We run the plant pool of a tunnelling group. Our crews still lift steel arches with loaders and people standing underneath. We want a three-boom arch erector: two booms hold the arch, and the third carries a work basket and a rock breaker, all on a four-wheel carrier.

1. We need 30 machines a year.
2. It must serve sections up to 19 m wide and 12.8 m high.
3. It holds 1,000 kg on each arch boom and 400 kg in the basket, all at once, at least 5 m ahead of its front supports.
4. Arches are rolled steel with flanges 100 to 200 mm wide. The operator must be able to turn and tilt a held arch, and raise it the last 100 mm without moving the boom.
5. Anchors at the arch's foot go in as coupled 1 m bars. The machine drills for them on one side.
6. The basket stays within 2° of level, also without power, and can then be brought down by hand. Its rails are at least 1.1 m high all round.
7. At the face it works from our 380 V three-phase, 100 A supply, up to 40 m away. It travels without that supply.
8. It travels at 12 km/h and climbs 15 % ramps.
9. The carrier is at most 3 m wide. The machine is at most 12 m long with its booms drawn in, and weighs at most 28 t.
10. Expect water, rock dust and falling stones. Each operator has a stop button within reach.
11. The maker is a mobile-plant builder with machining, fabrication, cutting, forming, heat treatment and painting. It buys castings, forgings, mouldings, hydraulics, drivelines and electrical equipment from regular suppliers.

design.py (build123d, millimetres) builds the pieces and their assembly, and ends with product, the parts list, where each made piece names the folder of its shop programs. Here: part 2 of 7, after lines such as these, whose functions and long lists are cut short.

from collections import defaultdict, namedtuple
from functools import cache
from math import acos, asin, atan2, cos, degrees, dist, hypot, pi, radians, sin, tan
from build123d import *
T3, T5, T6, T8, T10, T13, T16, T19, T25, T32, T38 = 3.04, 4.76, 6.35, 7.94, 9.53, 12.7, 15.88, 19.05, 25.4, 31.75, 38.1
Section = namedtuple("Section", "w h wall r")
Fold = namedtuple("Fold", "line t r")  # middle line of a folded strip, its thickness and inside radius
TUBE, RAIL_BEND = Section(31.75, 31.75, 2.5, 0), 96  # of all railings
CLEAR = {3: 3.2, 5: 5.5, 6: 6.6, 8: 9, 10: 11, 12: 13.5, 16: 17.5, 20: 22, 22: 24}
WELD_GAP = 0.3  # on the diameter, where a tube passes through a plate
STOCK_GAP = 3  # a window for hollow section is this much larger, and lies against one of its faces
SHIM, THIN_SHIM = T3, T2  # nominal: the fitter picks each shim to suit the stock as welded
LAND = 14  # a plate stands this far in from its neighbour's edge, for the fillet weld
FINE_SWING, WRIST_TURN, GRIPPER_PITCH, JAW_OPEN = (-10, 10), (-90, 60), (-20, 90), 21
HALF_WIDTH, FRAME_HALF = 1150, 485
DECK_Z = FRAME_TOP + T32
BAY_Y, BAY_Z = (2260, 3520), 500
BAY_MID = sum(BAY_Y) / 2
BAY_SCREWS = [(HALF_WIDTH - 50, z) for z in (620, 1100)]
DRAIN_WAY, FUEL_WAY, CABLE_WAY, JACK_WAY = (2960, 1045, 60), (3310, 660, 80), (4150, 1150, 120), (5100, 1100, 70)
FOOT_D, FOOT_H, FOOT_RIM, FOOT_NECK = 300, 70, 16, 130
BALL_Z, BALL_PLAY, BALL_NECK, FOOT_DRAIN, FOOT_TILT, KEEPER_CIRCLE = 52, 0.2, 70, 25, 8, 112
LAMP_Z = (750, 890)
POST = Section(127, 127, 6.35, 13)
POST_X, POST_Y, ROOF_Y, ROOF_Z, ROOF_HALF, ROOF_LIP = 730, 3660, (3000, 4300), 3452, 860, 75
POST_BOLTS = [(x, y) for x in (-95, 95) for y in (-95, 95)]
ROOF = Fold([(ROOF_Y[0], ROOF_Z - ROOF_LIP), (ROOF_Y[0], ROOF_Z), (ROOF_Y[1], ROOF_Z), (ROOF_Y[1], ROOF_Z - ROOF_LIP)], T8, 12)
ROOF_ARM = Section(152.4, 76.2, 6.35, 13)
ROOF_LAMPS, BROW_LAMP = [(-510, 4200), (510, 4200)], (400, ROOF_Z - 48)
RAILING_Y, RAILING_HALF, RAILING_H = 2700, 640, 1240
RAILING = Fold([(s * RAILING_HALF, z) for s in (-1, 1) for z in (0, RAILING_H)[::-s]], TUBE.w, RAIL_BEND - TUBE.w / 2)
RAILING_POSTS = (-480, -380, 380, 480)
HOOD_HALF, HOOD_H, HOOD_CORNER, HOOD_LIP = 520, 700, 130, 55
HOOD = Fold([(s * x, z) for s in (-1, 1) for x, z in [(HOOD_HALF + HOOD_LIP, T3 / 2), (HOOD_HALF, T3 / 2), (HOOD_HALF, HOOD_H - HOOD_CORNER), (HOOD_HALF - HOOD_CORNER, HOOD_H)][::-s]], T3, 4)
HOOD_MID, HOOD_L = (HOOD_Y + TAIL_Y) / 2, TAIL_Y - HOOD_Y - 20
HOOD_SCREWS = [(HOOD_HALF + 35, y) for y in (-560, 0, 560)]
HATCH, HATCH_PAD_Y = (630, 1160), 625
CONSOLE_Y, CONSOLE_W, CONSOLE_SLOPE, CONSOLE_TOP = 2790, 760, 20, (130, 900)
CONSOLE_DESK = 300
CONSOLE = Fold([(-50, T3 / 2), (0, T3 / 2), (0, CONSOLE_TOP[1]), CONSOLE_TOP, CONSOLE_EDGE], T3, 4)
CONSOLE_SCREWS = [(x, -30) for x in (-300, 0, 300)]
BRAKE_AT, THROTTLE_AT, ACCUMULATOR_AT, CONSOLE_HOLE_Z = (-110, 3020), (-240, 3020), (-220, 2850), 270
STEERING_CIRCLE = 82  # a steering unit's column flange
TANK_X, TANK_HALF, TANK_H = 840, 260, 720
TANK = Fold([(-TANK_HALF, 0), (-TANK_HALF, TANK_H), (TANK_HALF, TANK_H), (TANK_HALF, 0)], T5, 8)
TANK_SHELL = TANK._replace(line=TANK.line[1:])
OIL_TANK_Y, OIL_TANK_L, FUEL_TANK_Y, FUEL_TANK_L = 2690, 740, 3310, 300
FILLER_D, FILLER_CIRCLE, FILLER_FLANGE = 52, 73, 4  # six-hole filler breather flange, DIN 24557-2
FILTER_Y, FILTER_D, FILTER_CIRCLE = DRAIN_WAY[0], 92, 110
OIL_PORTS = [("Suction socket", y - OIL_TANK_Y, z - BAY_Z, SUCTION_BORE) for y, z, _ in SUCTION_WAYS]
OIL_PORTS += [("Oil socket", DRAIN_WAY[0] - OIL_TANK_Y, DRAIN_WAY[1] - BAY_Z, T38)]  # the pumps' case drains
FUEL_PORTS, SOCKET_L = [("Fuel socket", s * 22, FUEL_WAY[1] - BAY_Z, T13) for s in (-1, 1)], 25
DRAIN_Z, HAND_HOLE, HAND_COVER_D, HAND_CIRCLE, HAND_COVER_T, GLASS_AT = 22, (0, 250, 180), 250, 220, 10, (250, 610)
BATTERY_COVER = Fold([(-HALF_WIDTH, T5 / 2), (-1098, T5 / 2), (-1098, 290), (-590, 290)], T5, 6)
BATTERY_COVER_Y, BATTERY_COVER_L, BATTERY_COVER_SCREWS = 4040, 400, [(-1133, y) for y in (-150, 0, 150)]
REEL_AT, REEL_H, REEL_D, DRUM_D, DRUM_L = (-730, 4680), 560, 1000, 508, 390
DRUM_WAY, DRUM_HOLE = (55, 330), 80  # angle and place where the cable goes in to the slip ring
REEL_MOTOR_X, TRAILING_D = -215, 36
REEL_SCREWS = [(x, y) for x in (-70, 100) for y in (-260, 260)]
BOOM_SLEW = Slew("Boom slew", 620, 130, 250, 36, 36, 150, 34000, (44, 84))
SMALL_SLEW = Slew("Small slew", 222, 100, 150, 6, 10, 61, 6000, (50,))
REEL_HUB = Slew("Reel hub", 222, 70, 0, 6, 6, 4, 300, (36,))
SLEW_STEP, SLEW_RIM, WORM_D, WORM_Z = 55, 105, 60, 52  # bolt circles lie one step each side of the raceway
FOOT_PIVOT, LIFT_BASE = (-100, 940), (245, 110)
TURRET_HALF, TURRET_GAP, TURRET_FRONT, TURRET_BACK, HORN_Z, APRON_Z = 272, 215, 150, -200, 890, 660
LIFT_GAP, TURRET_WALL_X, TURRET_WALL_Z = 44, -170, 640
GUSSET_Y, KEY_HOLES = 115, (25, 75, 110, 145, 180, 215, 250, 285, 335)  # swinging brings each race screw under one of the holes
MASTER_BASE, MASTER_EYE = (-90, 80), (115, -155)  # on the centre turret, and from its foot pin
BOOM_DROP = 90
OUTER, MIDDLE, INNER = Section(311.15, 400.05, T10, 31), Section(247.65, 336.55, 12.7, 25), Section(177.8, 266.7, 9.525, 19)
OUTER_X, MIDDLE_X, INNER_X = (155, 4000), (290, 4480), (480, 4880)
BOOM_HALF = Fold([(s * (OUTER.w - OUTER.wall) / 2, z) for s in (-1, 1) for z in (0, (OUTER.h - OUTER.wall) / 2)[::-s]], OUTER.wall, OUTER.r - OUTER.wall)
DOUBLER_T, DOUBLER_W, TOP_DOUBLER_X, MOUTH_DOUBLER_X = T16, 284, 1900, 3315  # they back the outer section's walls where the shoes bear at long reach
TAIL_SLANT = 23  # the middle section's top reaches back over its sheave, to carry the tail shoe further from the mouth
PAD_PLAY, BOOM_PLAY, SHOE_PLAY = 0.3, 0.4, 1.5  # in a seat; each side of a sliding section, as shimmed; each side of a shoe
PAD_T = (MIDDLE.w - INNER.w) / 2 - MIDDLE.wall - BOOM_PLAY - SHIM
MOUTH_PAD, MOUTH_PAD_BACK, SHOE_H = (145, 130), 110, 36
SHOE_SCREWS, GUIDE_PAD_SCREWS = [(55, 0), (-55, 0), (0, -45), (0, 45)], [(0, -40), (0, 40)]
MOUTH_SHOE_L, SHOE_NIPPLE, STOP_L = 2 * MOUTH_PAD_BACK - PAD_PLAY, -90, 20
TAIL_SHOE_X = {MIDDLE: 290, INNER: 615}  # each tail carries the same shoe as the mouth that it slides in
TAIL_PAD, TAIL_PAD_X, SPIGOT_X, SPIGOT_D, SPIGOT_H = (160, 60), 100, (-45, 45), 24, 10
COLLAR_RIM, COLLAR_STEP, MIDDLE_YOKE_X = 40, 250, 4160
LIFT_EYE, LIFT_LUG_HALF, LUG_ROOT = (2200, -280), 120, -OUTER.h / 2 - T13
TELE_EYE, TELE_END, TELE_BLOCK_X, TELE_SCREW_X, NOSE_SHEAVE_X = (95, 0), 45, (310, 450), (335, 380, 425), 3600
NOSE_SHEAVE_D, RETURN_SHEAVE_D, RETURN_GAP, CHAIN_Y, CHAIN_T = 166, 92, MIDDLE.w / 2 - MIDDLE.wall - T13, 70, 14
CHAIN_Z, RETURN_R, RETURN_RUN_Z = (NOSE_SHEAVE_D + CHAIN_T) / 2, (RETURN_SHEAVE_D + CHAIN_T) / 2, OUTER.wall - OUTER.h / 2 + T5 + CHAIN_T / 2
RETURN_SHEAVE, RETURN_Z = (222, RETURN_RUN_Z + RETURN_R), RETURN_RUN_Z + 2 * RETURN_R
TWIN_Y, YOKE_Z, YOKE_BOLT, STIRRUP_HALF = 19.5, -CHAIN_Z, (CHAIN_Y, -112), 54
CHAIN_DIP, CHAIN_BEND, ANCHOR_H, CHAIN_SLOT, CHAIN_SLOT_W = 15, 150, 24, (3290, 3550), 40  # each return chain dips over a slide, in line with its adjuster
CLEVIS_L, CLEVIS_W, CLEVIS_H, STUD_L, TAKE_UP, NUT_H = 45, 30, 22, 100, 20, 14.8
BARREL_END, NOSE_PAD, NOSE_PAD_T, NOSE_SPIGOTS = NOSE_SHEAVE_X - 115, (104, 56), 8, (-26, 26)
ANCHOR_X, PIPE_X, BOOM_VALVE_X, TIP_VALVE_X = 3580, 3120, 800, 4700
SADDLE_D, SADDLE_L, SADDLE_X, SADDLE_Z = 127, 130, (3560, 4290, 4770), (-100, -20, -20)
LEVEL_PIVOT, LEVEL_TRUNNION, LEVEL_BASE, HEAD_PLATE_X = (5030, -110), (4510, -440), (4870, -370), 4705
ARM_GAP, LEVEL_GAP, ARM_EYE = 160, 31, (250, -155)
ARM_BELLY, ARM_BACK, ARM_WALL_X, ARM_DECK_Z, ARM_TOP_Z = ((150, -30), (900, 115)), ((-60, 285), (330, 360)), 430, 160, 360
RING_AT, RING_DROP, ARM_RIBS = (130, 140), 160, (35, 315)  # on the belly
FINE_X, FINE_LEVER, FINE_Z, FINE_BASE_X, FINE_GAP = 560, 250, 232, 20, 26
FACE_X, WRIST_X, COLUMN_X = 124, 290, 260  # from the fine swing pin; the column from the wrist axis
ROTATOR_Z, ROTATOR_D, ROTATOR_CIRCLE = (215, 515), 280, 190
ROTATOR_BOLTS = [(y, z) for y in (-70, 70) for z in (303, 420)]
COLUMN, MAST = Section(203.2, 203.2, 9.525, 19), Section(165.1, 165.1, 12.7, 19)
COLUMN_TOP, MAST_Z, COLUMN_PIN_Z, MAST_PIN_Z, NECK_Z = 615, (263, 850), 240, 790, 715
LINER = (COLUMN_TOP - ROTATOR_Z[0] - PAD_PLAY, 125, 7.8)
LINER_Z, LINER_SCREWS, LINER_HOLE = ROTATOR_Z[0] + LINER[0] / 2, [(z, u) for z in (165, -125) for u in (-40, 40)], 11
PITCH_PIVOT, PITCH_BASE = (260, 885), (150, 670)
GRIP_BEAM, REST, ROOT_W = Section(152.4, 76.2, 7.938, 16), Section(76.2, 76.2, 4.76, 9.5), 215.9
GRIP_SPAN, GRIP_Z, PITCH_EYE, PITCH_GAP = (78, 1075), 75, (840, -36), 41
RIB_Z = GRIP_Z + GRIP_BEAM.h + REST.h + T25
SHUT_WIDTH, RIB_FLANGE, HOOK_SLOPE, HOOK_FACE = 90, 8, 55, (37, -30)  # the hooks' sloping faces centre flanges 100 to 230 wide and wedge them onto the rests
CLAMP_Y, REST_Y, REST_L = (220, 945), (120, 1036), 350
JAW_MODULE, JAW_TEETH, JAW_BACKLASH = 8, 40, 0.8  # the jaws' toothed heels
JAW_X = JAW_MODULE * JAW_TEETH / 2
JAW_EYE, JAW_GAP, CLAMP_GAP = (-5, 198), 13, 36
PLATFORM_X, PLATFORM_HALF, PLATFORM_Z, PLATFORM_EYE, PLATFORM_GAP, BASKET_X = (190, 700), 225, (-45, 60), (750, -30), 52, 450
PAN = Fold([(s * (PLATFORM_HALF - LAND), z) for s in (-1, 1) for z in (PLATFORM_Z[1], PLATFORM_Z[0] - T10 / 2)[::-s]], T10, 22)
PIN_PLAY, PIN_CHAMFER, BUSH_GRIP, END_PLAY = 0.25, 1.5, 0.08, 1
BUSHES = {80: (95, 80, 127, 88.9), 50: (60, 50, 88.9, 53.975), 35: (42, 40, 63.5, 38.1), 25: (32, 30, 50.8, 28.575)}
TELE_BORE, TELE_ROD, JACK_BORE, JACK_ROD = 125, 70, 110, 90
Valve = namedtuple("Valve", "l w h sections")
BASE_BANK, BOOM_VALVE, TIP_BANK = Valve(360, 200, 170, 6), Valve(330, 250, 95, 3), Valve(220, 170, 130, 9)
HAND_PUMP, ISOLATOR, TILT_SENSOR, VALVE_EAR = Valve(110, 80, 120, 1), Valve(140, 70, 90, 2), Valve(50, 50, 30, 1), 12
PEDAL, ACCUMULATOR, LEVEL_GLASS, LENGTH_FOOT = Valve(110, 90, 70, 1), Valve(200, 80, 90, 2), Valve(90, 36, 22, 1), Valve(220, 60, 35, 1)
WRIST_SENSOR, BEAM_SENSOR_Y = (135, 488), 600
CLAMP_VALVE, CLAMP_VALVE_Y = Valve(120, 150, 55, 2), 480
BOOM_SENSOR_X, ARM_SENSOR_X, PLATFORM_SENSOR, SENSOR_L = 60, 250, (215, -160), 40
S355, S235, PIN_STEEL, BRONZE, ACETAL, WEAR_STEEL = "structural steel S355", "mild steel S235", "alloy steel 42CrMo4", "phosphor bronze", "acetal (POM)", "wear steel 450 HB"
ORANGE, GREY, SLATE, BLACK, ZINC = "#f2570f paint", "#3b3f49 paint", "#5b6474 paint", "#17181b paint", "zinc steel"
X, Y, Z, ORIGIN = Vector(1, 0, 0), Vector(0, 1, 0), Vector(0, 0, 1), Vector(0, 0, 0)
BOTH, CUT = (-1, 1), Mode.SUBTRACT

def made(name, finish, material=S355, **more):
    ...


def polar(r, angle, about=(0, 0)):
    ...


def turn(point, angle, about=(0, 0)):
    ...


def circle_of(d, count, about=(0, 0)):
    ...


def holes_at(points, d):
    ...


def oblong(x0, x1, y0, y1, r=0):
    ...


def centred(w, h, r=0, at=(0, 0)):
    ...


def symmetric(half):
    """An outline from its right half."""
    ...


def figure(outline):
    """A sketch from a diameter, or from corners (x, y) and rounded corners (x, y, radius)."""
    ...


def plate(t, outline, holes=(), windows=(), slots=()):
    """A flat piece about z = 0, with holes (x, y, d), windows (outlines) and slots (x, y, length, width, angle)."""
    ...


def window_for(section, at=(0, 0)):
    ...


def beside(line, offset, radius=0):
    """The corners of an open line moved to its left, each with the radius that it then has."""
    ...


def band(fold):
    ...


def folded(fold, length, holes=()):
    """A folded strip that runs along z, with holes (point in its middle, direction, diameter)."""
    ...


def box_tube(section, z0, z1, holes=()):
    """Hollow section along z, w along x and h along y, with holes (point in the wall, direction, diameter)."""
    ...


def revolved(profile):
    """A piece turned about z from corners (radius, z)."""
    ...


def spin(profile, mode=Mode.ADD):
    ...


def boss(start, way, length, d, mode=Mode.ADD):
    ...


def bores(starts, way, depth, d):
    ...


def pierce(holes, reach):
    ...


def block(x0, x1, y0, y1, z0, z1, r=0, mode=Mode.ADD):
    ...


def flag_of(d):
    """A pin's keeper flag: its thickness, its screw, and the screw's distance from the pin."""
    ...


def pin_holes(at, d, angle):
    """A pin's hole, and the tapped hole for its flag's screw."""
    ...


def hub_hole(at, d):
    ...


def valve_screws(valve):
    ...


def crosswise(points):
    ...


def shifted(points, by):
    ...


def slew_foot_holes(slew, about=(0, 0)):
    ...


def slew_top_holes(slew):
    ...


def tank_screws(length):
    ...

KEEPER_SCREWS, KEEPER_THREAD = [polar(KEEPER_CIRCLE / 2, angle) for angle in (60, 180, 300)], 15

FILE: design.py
@made("Jack foot", ZINC)
def make_jack_foot():
    with BuildPart() as foot:
        spin([(d / 2, z) for d, z in [(FOOT_DRAIN, 0), (FOOT_D - 4, 0), (FOOT_D, 2), (FOOT_D, FOOT_RIM), (FOOT_NECK, FOOT_H), (JACK_ROD, FOOT_H), (JACK_ROD, BALL_Z), (FOOT_DRAIN, BALL_Z)]])
        with Locations(Z * BALL_Z):
            Sphere(JACK_ROD / 2, mode=CUT)  # seat for the rod's ball
        bores([(x, y, FOOT_H) for x, y in KEEPER_SCREWS], -Z, KEEPER_THREAD, 6)
    return foot.part


@made("Foot keeper", ZINC)
def make_foot_keeper():  # it goes on over the rod's neck, and lifts the foot by the ball
    return plate(T6, FOOT_NECK, [(0, 0, JACK_ROD - 6.5), *holes_at(KEEPER_SCREWS, CLEAR[6])], [oblong(0, FOOT_NECK, -BALL_NECK / 2 - 1, BALL_NECK / 2 + 1)])


LAMP_GUARD, GUARD_W = Fold([(0, 670), (0, 975), (-130, 975)], T8, 12), 230
GUARD_EAR = Fold([(0, 0), (55, 0), (55, -55)], T5, 6)


@made("Lamp guard", BLACK, S235)
def make_lamp_guard():
    return folded(LAMP_GUARD, GUARD_W, [((0, z, 0), X, 8) for z in LAMP_Z])


@made("Guard ear", BLACK, S235)
def make_guard_ear():
    return folded(GUARD_EAR, 110)


@made("Guard spacer", GREY)
def make_guard_spacer():
    return plate(T19, centred(90, 70, 8))


# ======== Canopy, railing, hood, console, tanks, reel ========

POST_TOP = ROOF_Z - ROOF.t / 2 - ROOF_ARM.h
RAILING_SCREW_X = (-570, -200, 200, 570)


@made("Post foot", GREY)
def make_post_foot():
    return plate(T19, centred(250, 250, 20), [(0, 0, 40), *holes_at(POST_BOLTS, CLEAR[12])])


@made("Canopy post", GREY)
def make_canopy_post():
    return box_tube(POST, DECK_Z + T19, POST_TOP, [((0, s * POST.h / 2, POST_TOP - 50), Y, 22) for s in BOTH])


@made("Roof arm", BLACK)
def make_roof_arm():
    return box_tube(ROOF_ARM, ROOF_Y[0] + 30, ROOF_Y[1] - 30)


@made("Roof", BLACK, S235)
def make_roof():
    return folded(ROOF, 2 * ROOF_HALF, [((ROOF_Y[0], BROW_LAMP[1], BROW_LAMP[0]), X, 8)])


@made("Lamp tab", BLACK)
def make_lamp_tab():
    return plate(T8, [(-95, -35), (25, -25, 20), (25, 25, 20), (-95, 35)], [(0, 0, 8)])


@made("Railing foot", ORANGE)
def make_railing_foot():
    vents = [(x, 0, 11) for x in (-RAILING_HALF, *RAILING_POSTS, RAILING_HALF)]
    return plate(T8, centred(2 * RAILING_HALF + 70, 70, 10), [(x, 0, CLEAR[10]) for x in RAILING_SCREW_X] + vents)


def square_tube(length):
    with BuildPart() as tube:
        with BuildSketch():
            Rectangle(TUBE.w, TUBE.h)
            Rectangle(TUBE.w - 2 * TUBE.wall, TUBE.h - 2 * TUBE.wall, mode=CUT)
        extrude(amount=length)
        pierce([((0, TUBE.h / 2, 110), Y, 5)], TUBE.wall + 1)  # vent for welding
    return tube.part


def bent_tube(fold):
    with BuildPart() as tube:
        extrude(band(fold), TUBE.h / 2, both=True)
        extrude(band(Fold(fold.line, TUBE.w - 2 * TUBE.wall, fold.r + TUBE.wall)), TUBE.h / 2 - TUBE.wall, both=True, mode=CUT)
    return tube.part


@made("Railing hoop", ORANGE, S235)
def make_railing_hoop():
    return bent_tube(RAILING)


@made("Railing post", ORANGE, S235)
def make_railing_post():
    return square_tube(RAILING_H - TUBE.w / 2)


def louvres(plane, columns, rows, length, reach):
    with BuildSketch(plane, mode=Mode.PRIVATE) as vents:
        with GridLocations(length + 40, 50, columns, rows):
            SlotOverall(length, 11)
    extrude(vents.sketch, reach, both=True, mode=CUT)


HATCH_SCREWS = [(x, s * HATCH_PAD_Y) for x, _ in valve_screws(LENGTH_FOOT) for s in BOTH]


@made("Hood", ORANGE, S235)
def make_hood():
    with BuildPart() as hood:
        add(folded(HOOD, HOOD_L, [((s * x, T3 / 2, y), Y, CLEAR[10]) for s in BOTH for x, y in HOOD_SCREWS]))
        louvres(Plane((0, 320, 0), x_dir=Z, z_dir=X), 3, 7, 340, HOOD_HALF + 10)
        extrude(Plane.XZ.offset(-HOOD_H) * figure(centred(*HATCH, 30)), T3, both=True, mode=CUT)
        pierce([((x, HOOD_H, y), Y, CLEAR[10]) for x, y in HATCH_SCREWS], T3)
    return hood.part


@made("Hood hatch", ORANGE, S235)
def make_hood_hatch():  # over the radiator cap, the air cleaner and the oil filler
    return plate(T3, centred(HATCH[0] + 90, 2 * HATCH_PAD_Y + 50, 30), holes_at(HATCH_SCREWS, CLEAR[10]), slots=[(s * 250, 0, 120, 35, 90) for s in BOTH])


TAILPIPE = (230, 600, 70)


@made("Hood end", ORANGE, S235)
def make_hood_end():  # its hole passes the tailpipe behind, and feeds the air cleaner in front
    inside = beside(HOOD.line[1:-1], -T3 / 2 - 0.1, HOOD.r + T3 / 2)
    return plate(T3, shifted(inside[:1], (0, 8)) + inside[1:-1] + shifted(inside[-1:], (0, 8)), [(*TAILPIPE[:2], TAILPIPE[2] + 20)], slots=[(x, z, 340, 11, 0) for x in (-190, 190) for z in range(120, 570, 50)])


BAY_COVER = Fold([(x, s * (BAY_Y[1] - BAY_MID + T3 / 2)) for s in BOTH for x in (HALF_WIDTH - 75, HALF_WIDTH)[::-s]], T3, 4)
BAY_COVER_Z, BAY_COVER_H = 860, 800


@made("Bay cover", ORANGE, S235)
def make_bay_cover():
    holes = [((x, y, z - BAY_COVER_Z), Y, CLEAR[10]) for x, z in BAY_SCREWS for _, y in BAY_COVER.line[1:3]]
    with BuildPart() as cover:
        add(folded(BAY_COVER, BAY_COVER_H, holes))
        louvres(Plane((HALF_WIDTH, 0, 0), x_dir=Y, z_dir=X), 3, 8, 320, 10)
    return cover.part


@made("Battery cover", GREY, S235)
def make_battery_cover():  # it keeps stones, tools and drips off the terminals and the master switch
    return folded(BATTERY_COVER, BATTERY_COVER_L, [((x, T5 / 2, y), Y, CLEAR[10]) for x, y in BATTERY_COVER_SCREWS])


DESK_UP = Vector(sin(radians(CONSOLE_SLOPE)), cos(radians(CONSOLE_SLOPE)))
DESK_MID = polar(CONSOLE_DESK / 2, -CONSOLE_SLOPE, CONSOLE_TOP)
DESK_STOP_X, DESK_LEVER_X, DESK_DISPLAY_X, STOP_HOLE = 310, 225, -270, 22.3
STEERING_SCREWS = circle_of(STEERING_CIRCLE, 4)


@made("Console", ORANGE, S235)
def make_console():  # 22 mm holes for the stop button, the drive lever and the display
    holes = [(0, 0, 46), *holes_at(STEERING_SCREWS, CLEAR[10]), *[(x, 0, STOP_HOLE) for x in (DESK_STOP_X, DESK_LEVER_X, DESK_DISPLAY_X)]]
    desk = [((*polar(down, -CONSOLE_SLOPE, DESK_MID), x), DESK_UP, d) for x, down, d in holes]
    return folded(CONSOLE, CONSOLE_W, [((y, T3 / 2, x), Y, CLEAR[10]) for x, y in CONSOLE_SCREWS] + desk + [((0, CONSOLE_HOLE_Z, 0), X, CABLE_WAY[2])])


@made("Console side", ORANGE, S235)
def make_console_side():
    inside = beside(CONSOLE.line[1:], -T3 / 2 - 0.1, CONSOLE.r + T3 / 2)
    return plate(T3, [(inside[0][0], 0), *inside[1:], (260, 560, 60), (260, 0)])


def tank_shell(length, ports, more=()):
    top = [((x, TANK_H, -y), Y, d) for x, y, d in [(0, 0, FILLER_D), *holes_at(circle_of(FILLER_CIRCLE, 6), 5), *more]]
    return folded(TANK_SHELL, length, [*top, *[((TANK_HALF, z - T8, -y), X, bore) for _, y, z, bore in ports]])


def tank_side(length, more=()):
    return plate(T5, oblong(-length / 2, length / 2, 0, TANK_H - T5 / 2), [HAND_HOLE, (0, DRAIN_Z, T13), *more])


HAND_SCREWS = circle_of(HAND_CIRCLE, 6)


@made("Hand hole ring", GREY, S235)
def make_hand_hole_ring():  # the tank's side closes its threads from behind
    return plate(T13, HAND_COVER_D, [(0, 0, HAND_HOLE[2] - 12), *holes_at(HAND_SCREWS, 8)])


def tank_base(length):
    return plate(T8, centred(2 * TANK_HALF + 30, length + 80, 12), holes_at(tank_screws(length), CLEAR[12]))


@made("Oil tank shell", GREY, S235)
def make_oil_tank_shell():  # 230 litres of oil
    at = (0, FILTER_Y - OIL_TANK_Y)
    return tank_shell(OIL_TANK_L, OIL_PORTS, [(*at, FILTER_D), *holes_at(circle_of(FILTER_CIRCLE, 4, at), 5)])


@made("Oil tank base", GREY, S235)
def make_oil_tank_base():
    return tank_base(OIL_TANK_L)


@made("Fuel tank shell", GREY, S235)
def make_fuel_tank_shell():  # 100 litres
    return tank_shell(FUEL_TANK_L, FUEL_PORTS)


@made("Fuel tank base", GREY, S235)
def make_fuel_tank_base():
    return tank_base(FUEL_TANK_L)


@made("Oil tank side", GREY, S235)
def make_oil_tank_side():
    return tank_side(OIL_TANK_L, holes_at(shifted(crosswise(valve_screws(LEVEL_GLASS)), GLASS_AT), 8))


@made("Fuel tank side", GREY, S235)
def make_fuel_tank_side():
    return tank_side(FUEL_TANK_L)


@made("Tank end", GREY, S235)
def make_tank_end():
    foot, seam, *bent = beside(TANK.line, -T5 / 2 - 0.1, TANK.r + T5 / 2)
    return plate(T5, [foot, seam[:2], *bent])


@made("Reel foot", GREY)
def make_reel_foot():
    return plate(T13, oblong(-100, 130, -290, 290, 15), holes_at(REEL_SCREWS, CLEAR[12]))


@made("Reel stand", GREY)
def make_reel_stand():
    foot = T13 - REEL_H
    return plate(T25, [(foot, -230), (190, -170, 150), (190, 170, 150), (foot, 230)], [(0, 0, 80), (REEL_MOTOR_X, 0, 100), *holes_at(slew_foot_holes(REEL_HUB), 16), *[(0, s * 130, 10) for s in BOTH]])


@made("Reel flange", ORANGE)
def make_reel_flange():
    windows = [[(*polar(r, a + s * 17), 20) for r, s in ((300, -1), (470, -1), (470, 1), (300, 1))] for a in range(0, 360, 45)]
    return plate(T8, REEL_D, [(0, 0, 90), *holes_at(slew_top_holes(REEL_HUB), CLEAR[16])], windows)


@made("Reel rim", ORANGE)
def make_reel_rim():
    windows = [[(*polar(r, a + s * 17), 20) for r, s in ((300, -1), (470, -1), (470, 1), (300, 1))] for a in range(0, 360, 45)]
    return plate(T8, REEL_D, [(0, 0, DRUM_D - 60)], windows)


@made("Reel drum", ORANGE)
def make_reel_drum():
    angle, z = DRUM_WAY
    with BuildPart() as drum:
        spin(oblong(DRUM_D / 2 - T6, DRUM_D / 2, 0, DRUM_L))
        pierce([((*polar(DRUM_D / 2, angle), z), Vector(polar(1, angle)), DRUM_HOLE)], 20)
    return drum.part


# ======== Turret ========


@made("Turret base", ORANGE)
def make_turret_base():
    key_holes = [(*polar((BOOM_SLEW.race - SLEW_STEP) / 2, angle), 40) for angle in KEY_HOLES]
    return plate(T32, BOOM_SLEW.race + SLEW_RIM, [(0, 0, 200), *key_holes, *holes_at(slew_top_holes(BOOM_SLEW), CLEAR[16])])


@made("Turret front", ORANGE)
def make_turret_front():
    return plate(T19, symmetric([(TURRET_HALF, 0), (TURRET_HALF, HORN_Z, 25), (TURRET_GAP - 5, HORN_Z, 10), (TURRET_GAP - 5, APRON_Z, 20)]))


@made("Turret cheek", ORANGE)
def make_turret_cheek():
    top = FOOT_PIVOT[1] + 105
    outline = [(TURRET_BACK, 0), (TURRET_FRONT, 0), (TURRET_FRONT, HORN_Z), (-20, top, 150), (TURRET_BACK, top, 100)]
    return plate(T19, outline, [(*FOOT_PIVOT, 80), (-20, 380, 130)])


@made("Turret doubler", ORANGE)
def make_turret_doubler():
    return plate(T19, 170, pin_holes((0, 0), 80, -90))


@made("Turret back", ORANGE)
def make_turret_back():
    return plate(T25, oblong(-TURRET_GAP, TURRET_GAP, 0, TURRET_WALL_Z), slots=[(0, 300, 300, 180, 90)])


@made("Turret gusset", ORANGE)
def make_turret_gusset():  # two of these lead the boom's pull out to the rear bolts
    root, toe, top = TURRET_WALL_X - T25 / 2, -330, TURRET_WALL_Z - 40
    return plate(T16, [(toe, 0), (root, 0), (root, top), (root - 15, top), (toe, 40)])


@made("Master lug", ORANGE)
def make_master_lug():
    (x, z), root = MASTER_BASE, TURRET_WALL_X + T25 / 2
    return plate(T19, [(root, 0), (x + 55, 0, 20), (x + 55, z + 68, 45), (root, z + 68)], pin_holes(MASTER_BASE, 50, -90))


MASTER_ARM = hypot(*MASTER_EYE)


@made("Master lever", ORANGE)
def make_master_lever():  # it sits on the centre boom's foot hub
    return plate(T19, [(24, -72), (MASTER_ARM + 68, -46, 42), (MASTER_ARM + 68, 46, 42), (24, 72)], [hub_hole((0, 0), 80), *pin_holes((MASTER_ARM, 0), 50, 0)])


@made("Turret lug", ORANGE)
def make_turret_lug():
    root = TURRET_FRONT + T19
    return plate(T19, [(root, 0), (310, 0), (310, 185, 60), (root, 200)], pin_holes(LIFT_BASE, 70, 110))


# ======== Telescopic boom ========

RETAINER_SCREWS = lambda section: symmetric([(45, -(section.h + COLLAR_RIM) / 2), *[((section.w + COLLAR_RIM) / 2, s * (section.h / 2 - 30)) for s in BOTH]])


def faces_of(section):
    """The four walls of a boom section: outward direction, the direction across, and the distance from the axis."""
    return [(-Z, Y, section.h / 2), (Z, Y, section.h / 2), (-Y, Z, section.w / 2), (Y, Z, section.w / 2)]


def mouth_screws(section, mouth):
    """For each wall, the places of the screws that hold its pad."""
    return [[X * (mouth - MOUTH_PAD_BACK + u) + across * v + out * half for u, v in (SHOE_SCREWS if out == -Z else GUIDE_PAD_SCREWS)] for out, across, half in faces_of(section)]


def shoe_nipple(section, mouth):
    return Vector(mouth - MOUTH_PAD_BACK + SHOE_NIPPLE, 0, -section.h / 2)


def tail_pads(section, tail):
    """Places and directions of the guiding pads on a section's tail."""
    x = tail + TAIL_PAD_X
    return [(Vector(x, 0, -section.h / 2), -Z), *[(Vector(x, s * section.w / 2, 70), Y * s) for s in BOTH]]


def tail_screws(section):
    """The upper shoe is screwed on from inside the open tail."""
    return [Vector(TAIL_SHOE_X[section] + x, y, section.h / 2 - section.wall) for x, y in SHOE_SCREWS]


def mouth_holes(section, mouth):
    return [(p, out, CLEAR[10]) for (out, _, _), points in zip(faces_of(section), mouth_screws(section, mouth)) for p in points]


def tail_holes(section, tail):
    return [(p + X * x, out, SPIGOT_D) for p, out in tail_pads(section, tail) for x in SPIGOT_X] + [(p, Z, CLEAR[10]) for p in tail_screws(section)]


def lengthwise(holes, start=0, up=1):
    """Holes of the boom in the frame of a section that is drawn along z."""
    return [((p.Y, up * p.Z, p.X - start), Vector(way.Y, up * way.Z, 0), d) for p, way, d in holes]


OUTER_MID, OUTER_L = sum(OUTER_X) / 2, OUTER_X[1] - OUTER_X[0]
PIPE_CLAMP = Valve(300, 30, 34, 6)


@made("Outer top", ORANGE)
def make_outer_top():
    return folded(BOOM_HALF, OUTER_L, lengthwise([h for h in mouth_holes(OUTER, OUTER_X[1]) if h[0].Z > 0], OUTER_MID))


@made("Outer bottom", ORANGE)
def make_outer_bottom():
    tapped = [(Vector(at + x, 0, -OUTER.h / 2), Z, 8) for at, unit in ((BOOM_VALVE_X, BOOM_VALVE), (PIPE_X, PIPE_CLAMP)) for x, _ in valve_screws(unit)]
    tapped.append((shoe_nipple(OUTER, OUTER_X[1]), Z, 8))
    with BuildPart() as half:
        add(folded(BOOM_HALF, OUTER_L, lengthwise([h for h in mouth_holes(OUTER, OUTER_X[1]) if h[0].Z < 0] + tapped, OUTER_MID, -1)))
        with BuildSketch(Plane((0, OUTER.h / 2, sum(CHAIN_SLOT) / 2 - OUTER_MID), x_dir=Z, z_dir=Y)):
            with Locations((0, -CHAIN_Y), (0, CHAIN_Y)):
                SlotOverall(CHAIN_SLOT[1] - CHAIN_SLOT[0], CHAIN_SLOT_W)  # the return chains come out to their adjusters
        extrude(amount=-OUTER.wall, mode=CUT)
    return half.part


@made("Top doubler", ORANGE)
def make_top_doubler():  # it carries the tail shoe's push across to the webs; its end is tapered against fatigue
    end, half = OUTER_X[1] - COLLAR_STEP - T19 / 2, DOUBLER_W / 2
    return plate(DOUBLER_T, symmetric([(half - 70, TOP_DOUBLER_X - 150, 40), (half, TOP_DOUBLER_X, 200), (half, end)]))


@made("Mouth doubler", ORANGE)
def make_mouth_doubler():  # the shoe's screws and its nipple are reached through it
    (hindmost, *screws), nipple, way = sorted(mouth_screws(OUTER, OUTER_X[1])[0], key=lambda p: p.X), shoe_nipple(OUTER, OUTER_X[1]), 26
    ways = [(p.X, p.Y, way) for p in screws]
    slots = [(sum(CHAIN_SLOT) / 2, s * CHAIN_Y, CHAIN_SLOT[1] - CHAIN_SLOT[0], CHAIN_SLOT_W, 0) for s in BOTH]
    slots.append(((nipple.X + hindmost.X) / 2, 0, hindmost.X - nipple.X + way, way, 0))
    return plate(DOUBLER_T, oblong(MOUTH_DOUBLER_X, OUTER_X[1] - T19, -DOUBLER_W / 2, DOUBLER_W / 2), ways, slots=slots)


MIDDLE_CUT = MIDDLE_X[0] - MIDDLE.h / 2 * tan(radians(TAIL_SLANT))


@made("Middle section", GREY)
def make_middle_section():
    cylinder = [(Vector(x, s * MIDDLE.w / 2, 0), Y, CLEAR[20]) for x in TELE_SCREW_X for s in BOTH]
    nipple = [(shoe_nipple(MIDDLE, MIDDLE_X[1]), Z, 8)]
    with BuildPart() as tube:
        add(box_tube(MIDDLE, 0, MIDDLE_X[1], lengthwise(mouth_holes(MIDDLE, MIDDLE_X[1]) + tail_holes(MIDDLE, MIDDLE_X[0]) + cylinder + nipple)))
        split(bisect_by=Plane(Z * MIDDLE_CUT, z_dir=(0, sin(radians(TAIL_SLANT)), cos(radians(TAIL_SLANT)))))
    return tube.part


@made("Inner section", GREY)
def make_inner_section():
    valve = [(Vector(TIP_VALVE_X + x, 0, INNER.h / 2), Z, 8) for x, _ in valve_screws(TIP_BANK)]
    return box_tube(INNER, *INNER_X, lengthwise(tail_holes(INNER, INNER_X[0]) + valve))


@made("Foot plate", ORANGE)
def make_foot_plate():
    outline = [(-110, -195, 90), (150, -195, 40), (400, -150, 30), (470, 0, 30), (400, 150, 30), (150, 195, 40), (-110, 195, 60)]
    return plate(T19, outline, [hub_hole((0, -BOOM_DROP), 80), *pin_holes(TELE_EYE, 50, 100)])


FOOT_COVER = Fold([(-90, -40), (-90, 175), (OUTER_X[0] - 5, 175)], T8, 40)

@made("Foot cover", ORANGE)
def make_foot_cover():
    back, top = FOOT_COVER.line[1]
    return folded(FOOT_COVER, OUTER.w, [*[((back, CHAIN_Z, s * TWIN_Y), X, CLEAR[16]) for s in BOTH], *[((BOOM_SENSOR_X, top, y), Y, 8) for y, _ in valve_screws(TILT_SENSOR)]])


@made("Chain bar", ORANGE)
def make_chain_bar():  # it anchors the two extension chains
    return plate(T32, oblong(-OUTER.w / 2, OUTER.w / 2, 30, 128), symmetric([(TWIN_Y, CHAIN_Z, CLEAR[16])]))


@made("Rod seat", ORANGE)
def make_rod_seat():  # the telescope cylinder's rod end lies on it, with a port free on each side of the tongue
    return plate(T13, symmetric([(OUTER.w / 2, -32), (OUTER.w / 2, -2), (55, -2, 10), (55, TELE_END, 10)]))


def collar(section, window):
    return plate(T19, centred(section.w + 2 * COLLAR_RIM, section.h + 2 * COLLAR_RIM, 25), holes_at(RETAINER_SCREWS(section), 10), [window])


def retainer(section, inside):
    w, h = section.w / 2 + COLLAR_RIM, section.h / 2 + COLLAR_RIM
    return plate(T10, symmetric([(w, -h, 25), (w, h, 25), (inside.w / 2 + 4, h, 5), (inside.w / 2 + 4, -inside.h / 2 - 4, 15)]), holes_at(RETAINER_SCREWS(section), CLEAR[10]))


@made("Outer collar", ORANGE)
def make_outer_collar():  # it gauges the two folded halves while their seams are welded
    return collar(OUTER, centred(OUTER.w + WELD_GAP, OUTER.h + WELD_GAP, OUTER.r))


def mouth_yoke(section, gap, toe):
    w, h = (section.w + gap) / 2, section.h / 2
    return plate(T19, symmetric([(w, h, section.r), (w, toe - h), (w + 15, toe - h), (w + COLLAR_RIM, toe + 60 - h, 25), (w + COLLAR_RIM, h + COLLAR_RIM, 25)]))


@made("Outer yoke", ORANGE)
def make_outer_yoke():
    return mouth_yoke(OUTER, WELD_GAP, 30)


@made("Middle yoke", GREY)
def make_middle_yoke():  # its legs end above the hanging hoses
    return mouth_yoke(MIDDLE, STOCK_GAP, 110)


@made("Middle collar", GREY)
def make_middle_collar():
    return collar(MIDDLE, window_for(MIDDLE))


@made("Outer retainer", ORANGE)
def make_outer_retainer():
    return retainer(OUTER, MIDDLE)


@made("Middle retainer", ORANGE)
def make_middle_retainer():
    return retainer(MIDDLE, INNER)


LUG_FRONT = ((LIFT_EYE[0] + 80, -360), (LIFT_EYE[0] + 190, LUG_ROOT))


@made("Lug seat", ORANGE)
def make_lug_seat():  # it spreads the lift cylinder's thrust to the boom's webs
    return plate(T13, centred(900, OUTER.w - 2 * OUTER.r + 16, 90))


@made("Boom lug", ORANGE)
def make_boom_lug():
    return plate(T19, [(LIFT_EYE[0] - 160, LUG_ROOT), (LIFT_EYE[0] - 60, -360, 50), *LUG_FRONT], pin_holes(LIFT_EYE, 70, 20))


@made("Lug cover", ORANGE)
def make_lug_cover():
    length = dist(*LUG_FRONT)
    return plate(T8, symmetric([(LIFT_GAP, length - 40, 10), (LIFT_GAP, 0), (LIFT_LUG_HALF, 0), (LIFT_LUG_HALF, length)]))


DIP, DIP_UP = (Vector(x, 0, z) for x, z in (polar(1, -CHAIN_DIP), polar(1, 90 - CHAIN_DIP)))
ANCHOR_FACE = Vector(ANCHOR_X, 0, -OUTER.h / 2 - DOUBLER_T) - DIP_UP * ANCHOR_H  # where the stud enters
CHAIN_KNEE = ANCHOR_FACE - DIP * ((RETURN_RUN_Z - ANCHOR_FACE.Z) / sin(radians(CHAIN_DIP)))
CHAIN_SLIDE = Fold([p[:2] for p in beside([(-110, 0), (0, 0), polar(60, -CHAIN_DIP)], -(CHAIN_T + T5) / 2)], T5, CHAIN_BEND)


@made("Chain anchor", ORANGE)
def make_chain_anchor():
    return plate(T25, symmetric([(30, -24, 12), (30, ANCHOR_H)]), [(0, 0, CLEAR[16])])


@made("Chain slide", ORANGE)
def make_chain_slide():  # the return chain's standing end lies on it
    return folded(CHAIN_SLIDE, CHAIN_SLOT_W - WELD_GAP)


@made("Hose saddle", GREY)
def make_hose_saddle():
    return revolved(oblong(SADDLE_D / 2 - T6, SADDLE_D / 2, 0, SADDLE_L))


@made("Saddle cheek", GREY)
def make_saddle_cheek():
    return plate(T5, 190, [(0, 0, 30)])


@made("Screw pad", ORANGE)
def make_screw_pad():
    return plate(T10, centred(LENGTH_FOOT.l + 80, LENGTH_FOOT.w, 8), holes_at(valve_screws(LENGTH_FOOT), 8))


def shoe(inside, around, length, grease=()):
    """A bearing pad that fills the corners between two sections, so that the load passes from web to web."""
    half, channel = around.w / 2 - around.wall - SHOE_PLAY, inside.w / 2 + SHOE_PLAY
    with BuildPart() as pad:
        with BuildSketch(Plane.XZ):
            add(figure(symmetric([(half, 0, around.r - around.wall), (half, SHOE_H)])))
            add(figure(symmetric([(channel, PAD_T, inside.r), (channel, 2 * SHOE_H)])), mode=CUT)
        extrude(amount=length / 2, both=True)
        for x, y, d in [*holes_at(SHOE_SCREWS, 10), *grease]:
            boss((y, x), Z, PAD_T, d, CUT)
    return pad.part


GREASE_HOLES = symmetric([(SHOE_NIPPLE, 0, 8.5)])


@made("Outer shoe", "black plastic", ACETAL)
def make_outer_shoe():
    return shoe(MIDDLE, OUTER, MOUTH_SHOE_L, GREASE_HOLES)


@made("Middle shoe", "black plastic", ACETAL)
def make_middle_shoe():
    return shoe(INNER, MIDDLE, MOUTH_SHOE_L, GREASE_HOLES)


def shoe_shim(section, length, grease=()):
    return plate(SHIM, centred(length - 2, section.w - 2 * section.r, 5), [*holes_at(SHOE_SCREWS, CLEAR[10]), *grease])


@made("Outer shim", ZINC, S235)
def make_outer_shim():
    return shoe_shim(OUTER, MOUTH_SHOE_L, GREASE_HOLES)


@made("Middle shim", ZINC, S235)
def make_middle_shim():
    return shoe_shim(MIDDLE, MOUTH_SHOE_L, GREASE_HOLES)


@made("Inner tail shim", ZINC, S235)
def make_inner_tail_shim():
    return shoe_shim(INNER, MOUTH_SHOE_L)


@made("Shoe stop", GREY)
def make_shoe_stop():  # two of these at a shoe's end take its drag; at the mouth the retainer does
    return plate(T10, centred(STOP_L, 60, 3))


@made("Guide shim", ZINC, S235)
def make_guide_shim():
    return plate(SHIM, centred(*MOUTH_PAD, 5), holes_at(GUIDE_PAD_SCREWS, CLEAR[10]))


@made("Tail shim", ZINC, S235)
def make_tail_shim():
    return plate(SHIM, centred(*TAIL_PAD, 5), [(x, 0, SPIGOT_D + PAD_PLAY) for x in SPIGOT_X])


@made("Guide pad", "black plastic", ACETAL)
def make_guide_pad():
    return plate(PAD_T, centred(*MOUTH_PAD), holes_at(GUIDE_PAD_SCREWS, 10))


def spigot_pad(size, t, places):
    with BuildPart() as pad:
        Box(*size, t, align=(Align.CENTER, Align.CENTER, Align.MIN))
        with Locations(*[(x, 0, 0) for x in places]):
            Cylinder((SPIGOT_D - PAD_PLAY) / 2, SPIGOT_H, align=(Align.CENTER, Align.CENTER, Align.MAX))
    return pad.part


@made("Tail pad", "black plastic", ACETAL)
def make_tail_pad():  # two spigots sit in the section's wall
    return spigot_pad(TAIL_PAD, PAD_T, SPIGOT_X)


@made("Nose pad", "black plastic", ACETAL)
def make_nose_pad():  # the telescope cylinder's nose rides on it, on the inner section's floor
    return spigot_pad(NOSE_PAD, NOSE_PAD_T, NOSE_SPIGOTS)


@made("Sheave lug", GREY)
def make_sheave_lug():
    x, z = RETURN_SHEAVE
    return plate(T13, [(x - 40, z - 40, 30), (x + 30, z - 40), (x + 55, z - 17), (x + 190, z - 17), (x + 190, z + 58), (x - 40, z + 58, 30)], pin_holes(RETURN_SHEAVE, 35, 90))


@made("Tail bar", GREY)
def make_tail_bar():  # the cylinder's stirrup passes through its notch
    notch = STIRRUP_HALF + 1
    outline = symmetric([(100, -145, 8), (100, -52), (notch, -52), (notch, INNER.wall - INNER.h / 2 - 0.5)])
    return plate(T25, outline, symmetric([(CHAIN_Y, RETURN_Z, 16), (*YOKE_BOLT, 16)]))


@made("Chain yoke", ZINC)
def make_chain_yoke():  # the extension chains pull it against the tail bar
    outline = symmetric([(95, -143, 6), (95, -85, 6), (50, -85), (44, -67, 4), (14, -75)])  # its horns lie under the barrel, between the return chains
    return plate(T32, outline, symmetric([(TWIN_Y, YOKE_Z, 16), (*YOKE_BOLT, CLEAR[16])]))


def grooved(d, length, grooves, width):
    """The outside of a leaf chain sheave, from z = 0."""
    rim = d / 2 + 8
    return [(rim, 0), *[p for z in grooves for p in ((rim, z - width / 2), (d / 2, z - width / 2), (d / 2, z + width / 2), (rim, z + width / 2))], (rim, length)]


def seats(d, length):
    """The inside of a hub, from z = length: a bush seat with a lead-in at each end."""
    seat, depth, _, bore = BUSHES[d]
    end = [(seat / 2 + 1, 0), (seat / 2, 1), (seat / 2, depth), (bore / 2, depth)]
    return [(r, length - z) for r, z in end] + end[::-1]


NOSE_SHEAVE_L, RETURN_SHEAVE_L, CHAIN_GROOVE = 2 * PITCH_GAP - END_PLAY, 2 * RETURN_GAP - END_PLAY, CLEVIS_W + 4


@made("Nose sheave", ZINC)
def make_nose_sheave():
    return revolved(grooved(NOSE_SHEAVE_D, NOSE_SHEAVE_L, [NOSE_SHEAVE_L / 2 + s * TWIN_Y for s in BOTH], CHAIN_GROOVE) + seats(35, NOSE_SHEAVE_L))


@made("Return sheave", ZINC)
def make_return_sheave():
    return revolved(grooved(RETURN_SHEAVE_D, RETURN_SHEAVE_L, [RETURN_SHEAVE_L / 2 + s * CHAIN_Y for s in BOTH], CHAIN_GROOVE) + seats(35, RETURN_SHEAVE_L))


HEAD_WEB = ((INNER_X[1] - 10, -INNER.h / 2 - 8), (HEAD_PLATE_X + 15, -290))


def head_plate(heel, holes):
    (x, z), (cx, cz, _) = LEVEL_PIVOT, holes[0]
    outline = [(HEAD_PLATE_X, 105, 20), *heel, (cx - 90, cz - 80, 40), (cx + 90, cz - 80, 60), (x + 75, z - 60, 60), (x + 75, z + 50, 60), (4900, 105, 40)]
    return plate(T19, outline, [hub_hole(LEVEL_PIVOT, 50), *holes])


@made("Head plate", GREY)
def make_head_plate():
    return head_plate([(HEAD_PLATE_X, -190, 60), (LEVEL_TRUNNION[0] - 90, LEVEL_TRUNNION[1] + 60, 40)], [(*LEVEL_TRUNNION, 50)])


@made("Trunnion boss", GREY)
def make_trunnion_boss():
    return plate(T19, 132, pin_holes((0, 0), 50, 45))


@made("Basket head plate", GREY)
def make_basket_head_plate():
    return head_plate([(HEAD_PLATE_X, -310, 60)], pin_holes(LEVEL_BASE, 50, 45))


@made("Head cap", GREY)
def make_head_cap():
    return plate(T10, centred(INNER.w, INNER.h - 10, 5), [(0, 0, 40)])


@made("Head web", GREY)
def make_head_web():
    return plate(T10, oblong(0, dist(*HEAD_WEB), -INNER.w / 2, INNER.w / 2))


# ======== Side head ========

BELLY_ANGLE = degrees(atan2(ARM_BELLY[1][1] - ARM_BELLY[0][1], ARM_BELLY[1][0] - ARM_BELLY[0][0]))
BASKET_MOUNT, BASKET_LOCK = [(x, 270) for x in (740, 860)], (560, 120)  # the quick-change side basket bolts on here


@made("Arm side", ORANGE)
def make_arm_side():
    outline = [(-70, -70, 65), (70, -70, 40), *ARM_BELLY, (ARM_BELLY[1][0], ARM_DECK_Z), (ARM_WALL_X, ARM_DECK_Z), (ARM_WALL_X, ARM_TOP_Z), ARM_BACK[1], (*ARM_BACK[0], 40)]
    return plate(T19, outline, [*pin_holes((0, 0), 50, 90), (*BASKET_LOCK, 20)])


@made("Arm belly", ORANGE)
def make_arm_belly():
    return plate(T10, oblong(0, dist(*ARM_BELLY), -ARM_GAP - 8, ARM_GAP + 8), [(*RING_AT, 8)], slots=[(620, 0, 120, 50, 90)])


@made("Arm wall", ORANGE)
def make_arm_wall():
    return plate(T10, oblong(-ARM_GAP, ARM_GAP, 40, ARM_TOP_Z), [(0, 240, 100)])


@made("Arm rib", ORANGE)
def make_arm_rib():  # one over each end of the cylinder's lugs leads their load to the arm's sides
    return plate(T16, oblong(-ARM_GAP, ARM_GAP, 0, 110))


def sensor_holes(at):
    return holes_at(shifted(crosswise(valve_screws(TILT_SENSOR)), at), 8)


@made("Arm back", ORANGE)
def make_arm_back():
    return plate(T8, oblong(110, dist(*ARM_BACK) - 5, -ARM_GAP - 8, ARM_GAP + 8), sensor_holes((ARM_SENSOR_X, 0)))


@made("Arm deck", ORANGE)
def make_arm_deck():
    half, nose = ARM_GAP + T19 + LAND, ARM_BELLY[1][0] + 15
    outline = [(ARM_WALL_X, -half), (nose, -half, 30), (nose, 310, 30), (690, 310, 60), (560, half, 200), (ARM_WALL_X, half)]
    return plate(T19, outline, [(FINE_X, 0, 50), *holes_at(BASKET_MOUNT, CLEAR[20])])


@made("Arm top", ORANGE)
def make_arm_top():
    half = ARM_GAP + T19 + LAND
    return plate(T19, [(ARM_BACK[1][0], -half), (FINE_X + 20, -half, 90), (FINE_X + 105, -50, 120), (FINE_X + 105, 50, 120), (FINE_X + 20, half, 90), (ARM_BACK[1][0], half)], pin_holes((FINE_X, 0), 50, 180))


@made("Arm lug", ORANGE)
def make_arm_lug():
    x, z = ARM_EYE
    root = [turn((along, -T10), BELLY_ANGLE, ARM_BELLY[0]) for along in (330, 15)]
    return plate(T19, [(x - 55, z - 55, 50), (x + 55, z - 55, 50), (x + 90, z + 110, 150), *root], pin_holes(ARM_EYE, 50, 90))


@made("Knuckle lever", ORANGE)
def make_knuckle_lever():
    outline = [(FACE_X, 125), (-90, 90, 70), (-90, -60, 100), (-40, -FINE_LEVER - 35, 32), (40, -FINE_LEVER - 35, 32), (FACE_X, -125)]
    return plate(T16, outline, [hub_hole((0, 0), 50), *pin_holes((0, -FINE_LEVER), 25, 90)])


@made("Knuckle plate", ORANGE)
def make_knuckle_plate():
    return plate(T16, [(FACE_X, 125), (-90, 90, 70), (-90, -60, 100), (-40, -FINE_LEVER + 50, 32), (50, -FINE_LEVER + 50, 32), (FACE_X, -125)], [hub_hole((0, 0), 50)])


KNUCKLE_TOP = 340


@made("Knuckle web", ORANGE)
def make_knuckle_web():
    return plate(T10, oblong(-55, FACE_X, FINE_Z + FINE_GAP + T16, KNUCKLE_TOP - T16 / 2))


@made("Knuckle face", ORANGE)
def make_knuckle_face():
    return plate(T25, oblong(-150, 150, 185, 485, 15), holes_at(ROTATOR_BOLTS, CLEAR[20]))


COLUMN_EDGE = COLUMN.w / 2 + 20
ROTATOR_SCREWS = circle_of(ROTATOR_CIRCLE, 6)


@made("Column foot", ORANGE)
def make_column_foot():
    outline = [(-COLUMN_EDGE, -COLUMN_EDGE, 115), (COLUMN_X + COLUMN_EDGE, -COLUMN_EDGE - 8, 12), (COLUMN_X + COLUMN_EDGE, COLUMN_EDGE + 8, 12), (-COLUMN_EDGE, COLUMN_EDGE, 115)]
    return plate(T19, outline, holes_at(ROTATOR_SCREWS, CLEAR[16]) + [(COLUMN_X + 55, s * 55, 36) for s in BOTH])


@made("Column yoke", ORANGE)
def make_column_yoke():
    outline = [(-COLUMN_EDGE, -COLUMN_EDGE, 115), (COLUMN_X + COLUMN_EDGE, -COLUMN_EDGE, 25), (COLUMN_X + COLUMN_EDGE, COLUMN_EDGE, 25), (-COLUMN_EDGE, COLUMN_EDGE, 115)]
    return plate(T19, outline, holes_at(ROTATOR_SCREWS, CLEAR[16]), [window_for(COLUMN, (COLUMN_X, 0))])


@made("Rotator shim", ZINC, S235)
def make_rotator_shim():  # it fills the fork once that is over the actuator
    return plate(SHIM, ROTATOR_D - 40, [(0, 0, 120), *holes_at(ROTATOR_SCREWS, CLEAR[16])])


def liner_screws(out):
    """The walls that carry the cylinder's pin have the upper pair only."""
    return [out * (COLUMN.w / 2) + Z.cross(out) * u + Z * (LINER_Z + v) for v, u in LINER_SCREWS if v > 0 or out.X]


@made("Column tube", ORANGE)
def make_column_tube():
    pin = [((x, s * COLUMN.h / 2, z), Y, d) for s in BOTH for x, z, d in pin_holes((0, COLUMN_PIN_Z), 25, 0)]
    return box_tube(COLUMN, ROTATOR_Z[0], COLUMN_TOP, pin + [(p, out, 10) for out in (X, Y, -X, -Y) for p in liner_screws(out)])


BAND_HALF, BAND_BACK, BAND_H = (COLUMN.w + T5) / 2, -158, 57.15
COLUMN_BAND = Fold([(x, s * BAND_HALF) for s in BOTH for x in (BAND_BACK, BAND_HALF)[::-s]], T5, COLUMN.r)


@made("Column band", ORANGE)
def make_column_band():  # it backs the cylinder's pin, and stiffens the foot toward the rotator
    pin = pin_holes((0, COLUMN_PIN_Z - ROTATOR_Z[0] - BAND_H / 2), 25, 0)
    return folded(COLUMN_BAND, BAND_H, [((x, s * BAND_HALF, z), Y, d + 1) for s in BOTH for x, z, d in pin])


@made("Column collar", ORANGE)
def make_column_collar():
    return plate(T10, centred(2 * COLUMN_EDGE - 10, 2 * COLUMN_EDGE - 10, 25), windows=[centred(MAST.w + 4, MAST.h + 4, MAST.r)])


LINER_PIN = (COLUMN_PIN_Z - LINER_Z, 0, 27)


def liner(t, *more):
    return plate(t, centred(*LINER[:2]), [LINER_PIN, *more, *holes_at(LINER_SCREWS, LINER_HOLE)])


@made("Column liner", "black plastic", ACETAL)
def make_column_liner():  # the column's foot and collar take its drag, and screw tips keep it in place
    return liner(LINER[2])


@made("Liner shim", ZINC, S235)
def make_liner_shim():
    return liner(THIN_SHIM, (LINER_PIN[0], flag_of(25)[2], LINER_HOLE))


@made("Mast tube", ORANGE)
def make_mast_tube():
    return box_tube(MAST, *MAST_Z, [((s * MAST.w / 2, 0, MAST_PIN_Z), X, 25) for s in BOTH])


@made("Mast flange", ORANGE)
def make_mast_flange():
    return plate(T10, oblong(-125, 125, -125, 100, 10), windows=[window_for(MAST)])


@made("Mast cap", ORANGE)
def make_mast_cap():
    return plate(T10, oblong(-115, 115, -120, 70, 10))


@made("Gooseneck", ORANGE)
def make_gooseneck():
    (y, z), (by, bz) = PITCH_PIVOT, PITCH_BASE
    lug = [(105, NECK_Z), (by - 42, bz - 40, 30), (by + 38, bz - 40, 35), (by + 38, z - 85, 35)]
    outline = [(-110, NECK_Z), *lug, (y + 75, z - 50, 50), (y + 45, z + 70, 50), (y - 50, z + 55, 60), (80, MAST_Z[1]), (-110, MAST_Z[1])]
    return plate(T19, outline, [hub_hole(PITCH_PIVOT, 50), *pin_holes(PITCH_BASE, 35, 90), *pin_holes((0, MAST_PIN_Z), 25, 180)])


GRIP_TOP = GRIP_Z + GRIP_BEAM.h


@made("Gripper beam", ORANGE)
def make_gripper_beam():
    units = ((TILT_SENSOR, BEAM_SENSOR_Y, 1), (CLAMP_VALVE, CLAMP_VALVE_Y, -1))
    return box_tube(GRIP_BEAM, *GRIP_SPAN, [((0, s * GRIP_BEAM.h / 2, at + y), Y, 8) for unit, at, s in units for y, _ in valve_screws(unit)])


@made("Beam cap", ORANGE)
def make_beam_cap():
    return plate(T6, centred(GRIP_BEAM.w - 6, GRIP_BEAM.h - 6, 10), [(0, 0, 11)])


ROOT_Y = (-70, 160)


@made("Beam spacer", ORANGE)
def make_beam_spacer():
    return plate(T32, oblong(GRIP_SPAN[0], ROOT_Y[1], GRIP_Z + 5, GRIP_TOP - 5, 6))


@made("Beam bracket", ORANGE)
def make_beam_bracket():
    return plate(T16, [(ROOT_Y[0], -65, 55), (60, -65, 55), (ROOT_Y[1], GRIP_Z - 10), (ROOT_Y[1], GRIP_TOP - T10), (ROOT_Y[0], GRIP_TOP - T10)], pin_holes((0, 0), 50, 90))


@made("Root cover", ORANGE)
def make_root_cover():
    return plate(T8, oblong(-ROOT_W / 2 - 8, ROOT_W / 2 + 8, ROOT_Y[0], GRIP_SPAN[0] - 8))


@made("Beam lug", ORANGE)
def make_beam_lug():
    y, z = PITCH_EYE
    return plate(T13, [(y - 90, GRIP_Z), (y - 32, z - 38, 32), (y + 38, z - 38, 32), (y + 38, GRIP_Z)], pin_holes(PITCH_EYE, 35, 90))


@made("Rib rest", ORANGE)
def make_rib_rest():
    return box_tube(REST, -REST_L / 2, REST_L / 2)


@made("Rest cap", ORANGE)
def make_rest_cap():
    return plate(T6, centred(REST.w - 4, REST.h - 4, 8), [(0, 0, 6)])


@made("Rest strip", ORANGE)
def make_rest_strip():  # the rib lies on it, clear of the clamp cylinders
    return plate(T25, centred(REST_L - 30, REST.w - 2 * LAND - 4, 6))


@made("Clamp cheek", ORANGE)
def make_clamp_cheek():
    side = (GRIP_BEAM.w + STOCK_GAP) / 2
    outline = symmetric([(JAW_X + 42, -42, 38), (JAW_X + 42, 50, 30), (side + 25, GRIP_TOP - 25), (side, GRIP_TOP - 25), (side, GRIP_Z, 8)])
    return plate(T13, outline, [h for s in BOTH for h in pin_holes((s * JAW_X, 0), 25, 90)])


def jaw(teeth):
    """A hooked jaw about its pivot. Its heel has involute teeth, each so many pitches from the middle of the heel."""
    base = JAW_X * cos(radians(20))
    involute = lambda r: tan(acos(base / r)) - acos(base / r)
    half = lambda r: degrees((pi * JAW_MODULE - JAW_BACKLASH) / (4 * JAW_X) + involute(JAW_X) - involute(max(r, base)))
    radii = (JAW_X - 1.25 * JAW_MODULE, JAW_X - 1, JAW_X + JAW_MODULE)
    middles = [180 + JAW_OPEN / 2 + k * 360 / JAW_TEETH for k in teeth]
    flanks = [[polar(r, middle + s * half(r)) for r in radii[::-s]] for middle in middles for s in BOTH]
    tip, throat = (polar(along, 180 - HOOK_SLOPE, (SHUT_WIDTH / 2 - JAW_X, RIB_Z + RIB_FLANGE)) for along in HOOK_FACE)
    hook = [(42, -44), (42, RIB_Z), (0, RIB_Z + 56), (tip[0], RIB_Z + 52), tip, throat, (-42, throat[1]), (-42, 32)]
    with BuildSketch(mode=Mode.PRIVATE) as outline:
        with BuildLine():
            for flank in flanks:
                ThreePointArc(*flank)
            for flank, following in zip(flanks, flanks[1:]):
                Line(flank[-1], following[0])
            Polyline(flanks[-1][-1], *hook, flanks[0][0])
        make_face()
        for corner, r in zip(hook, (40, 40, 30, 8, 3, 3, 8, 20)):
            fillet(outline.vertices().sort_by_distance((*corner, 0))[0], r)
    return plate(T19, outline.sketch, [hub_hole((0, 0), 25), *pin_holes(JAW_EYE, 25, -90)])


@made("Front jaw", ZINC, WEAR_STEEL)
def make_front_jaw():
    return jaw((-1, 0, 1))


@made("Rear jaw", ZINC, WEAR_STEEL)
def make_rear_jaw():
    return jaw((-1.5, -0.5, 0.5, 1.5))


# The left head alone has a lamp bar, and a feed rail with a light drill for the arch's foot anchors.
LAMP_ARM_X, LAMP_ARM_Y, LAMP_ARM_Z = 130, (780, 920), 110
FEED_AT, FEED_ANGLE, FEED_L, FEED_SEATS, FEED_SCREW_Y = (280, 600, 270), 12, 680, (70, 430), 70
SLED_X, DRILL_Z, CRADLE_X, CRADLE_T = (120, 390), 145, (20, 470), 20
# The starter steel collars the hole; the drill then runs back, and drives the anchor on in coupled bars of 1 m.
FEED_STROKE, FEED_AHEAD, FEED_REACH, FEED_BORE, REACH_ROD = 1100, 250, 750, 25, (100, 20, 18)
FEED_BACK = SLED_X[0] + FEED_AHEAD - FEED_STROKE
FEED_SCREWS = [(x, s * FEED_SCREW_Y) for x in FEED_SEATS for s in BOTH]
FEED_BED = Section(101.6, 76.2, 7.938, 16)
FEED_TOP = Vector(0, FEED_AT[1], REST.h / 2 + FEED_BED.h + T13 + CRADLE_T)


@made("Lamp arm", BLACK)
def make_lamp_arm():
    root = ARM_GAP + T19
    outline = [(root, -20), (root + 60, -130, 30), (LAMP_ARM_Y[1] + 60, 0, 20), (LAMP_ARM_Y[1] + 85, 165, 10), (LAMP_ARM_Y[0] - 85, 165, 10), (LAMP_ARM_Y[0] - 70, 50, 10), (root, 50)]
    return plate(T13, outline, [(y, LAMP_ARM_Z, 8) for y in LAMP_ARM_Y])


@made("Feed arm", ORANGE)
def make_feed_arm():
    return box_tube(REST, ARM_GAP + T19, FEED_AT[1] + FEED_BED.w / 2)


@made("Feed bed", ORANGE)
def make_feed_bed():
    return box_tube(FEED_BED, -60, CRADLE_X[1])


@made("Feed seat", ORANGE)
def make_feed_seat():
    return plate(T13, centred(60, 2 * FEED_SCREW_Y + 40, 10), [(0, s * FEED_SCREW_Y, CLEAR[12]) for s in BOTH])


# ======== Centre head ========


@made("Platform side", ORANGE)
def make_platform_side():
    low, high = PLATFORM_Z
    return plate(T19, [(-70, -70, 65), (70, -70, 40), (150, low), (PLATFORM_X[1], low), (PLATFORM_X[1], high), (150, high), (40, 80, 60), (-70, 70, 55)], pin_holes((0, 0), 50, 90))


@made("Platform pan", ORANGE)
def make_platform_pan():
    length, floor = PLATFORM_X[1] - PLATFORM_X[0], PAN.line[1][1]
    with BuildPart() as pan:
        add(folded(PAN, length, [((0, floor, -60), Y, 290)]))
        block(-PLATFORM_GAP, PLATFORM_GAP, floor - T10, floor + T10, 0, length, mode=CUT)  # way for the levelling rod
    return pan.part


@made("Platform top", ORANGE)
def make_platform_top():
    outline = oblong(PLATFORM_X[0] - LAND, PLATFORM_X[1], -PLATFORM_HALF, PLATFORM_HALF)
    return plate(T25, outline, [(BASKET_X, 0, 90), *sensor_holes(PLATFORM_SENSOR), *holes_at(slew_foot_holes(SMALL_SLEW, (BASKET_X, 0)), 16)])


@made("Platform front", ORANGE)
def make_platform_front():
    return plate(T10, oblong(PLATFORM_GAP + T19, PLATFORM_HALF, PLATFORM_Z[0] - T10, PLATFORM_Z[1] + T13, 10))
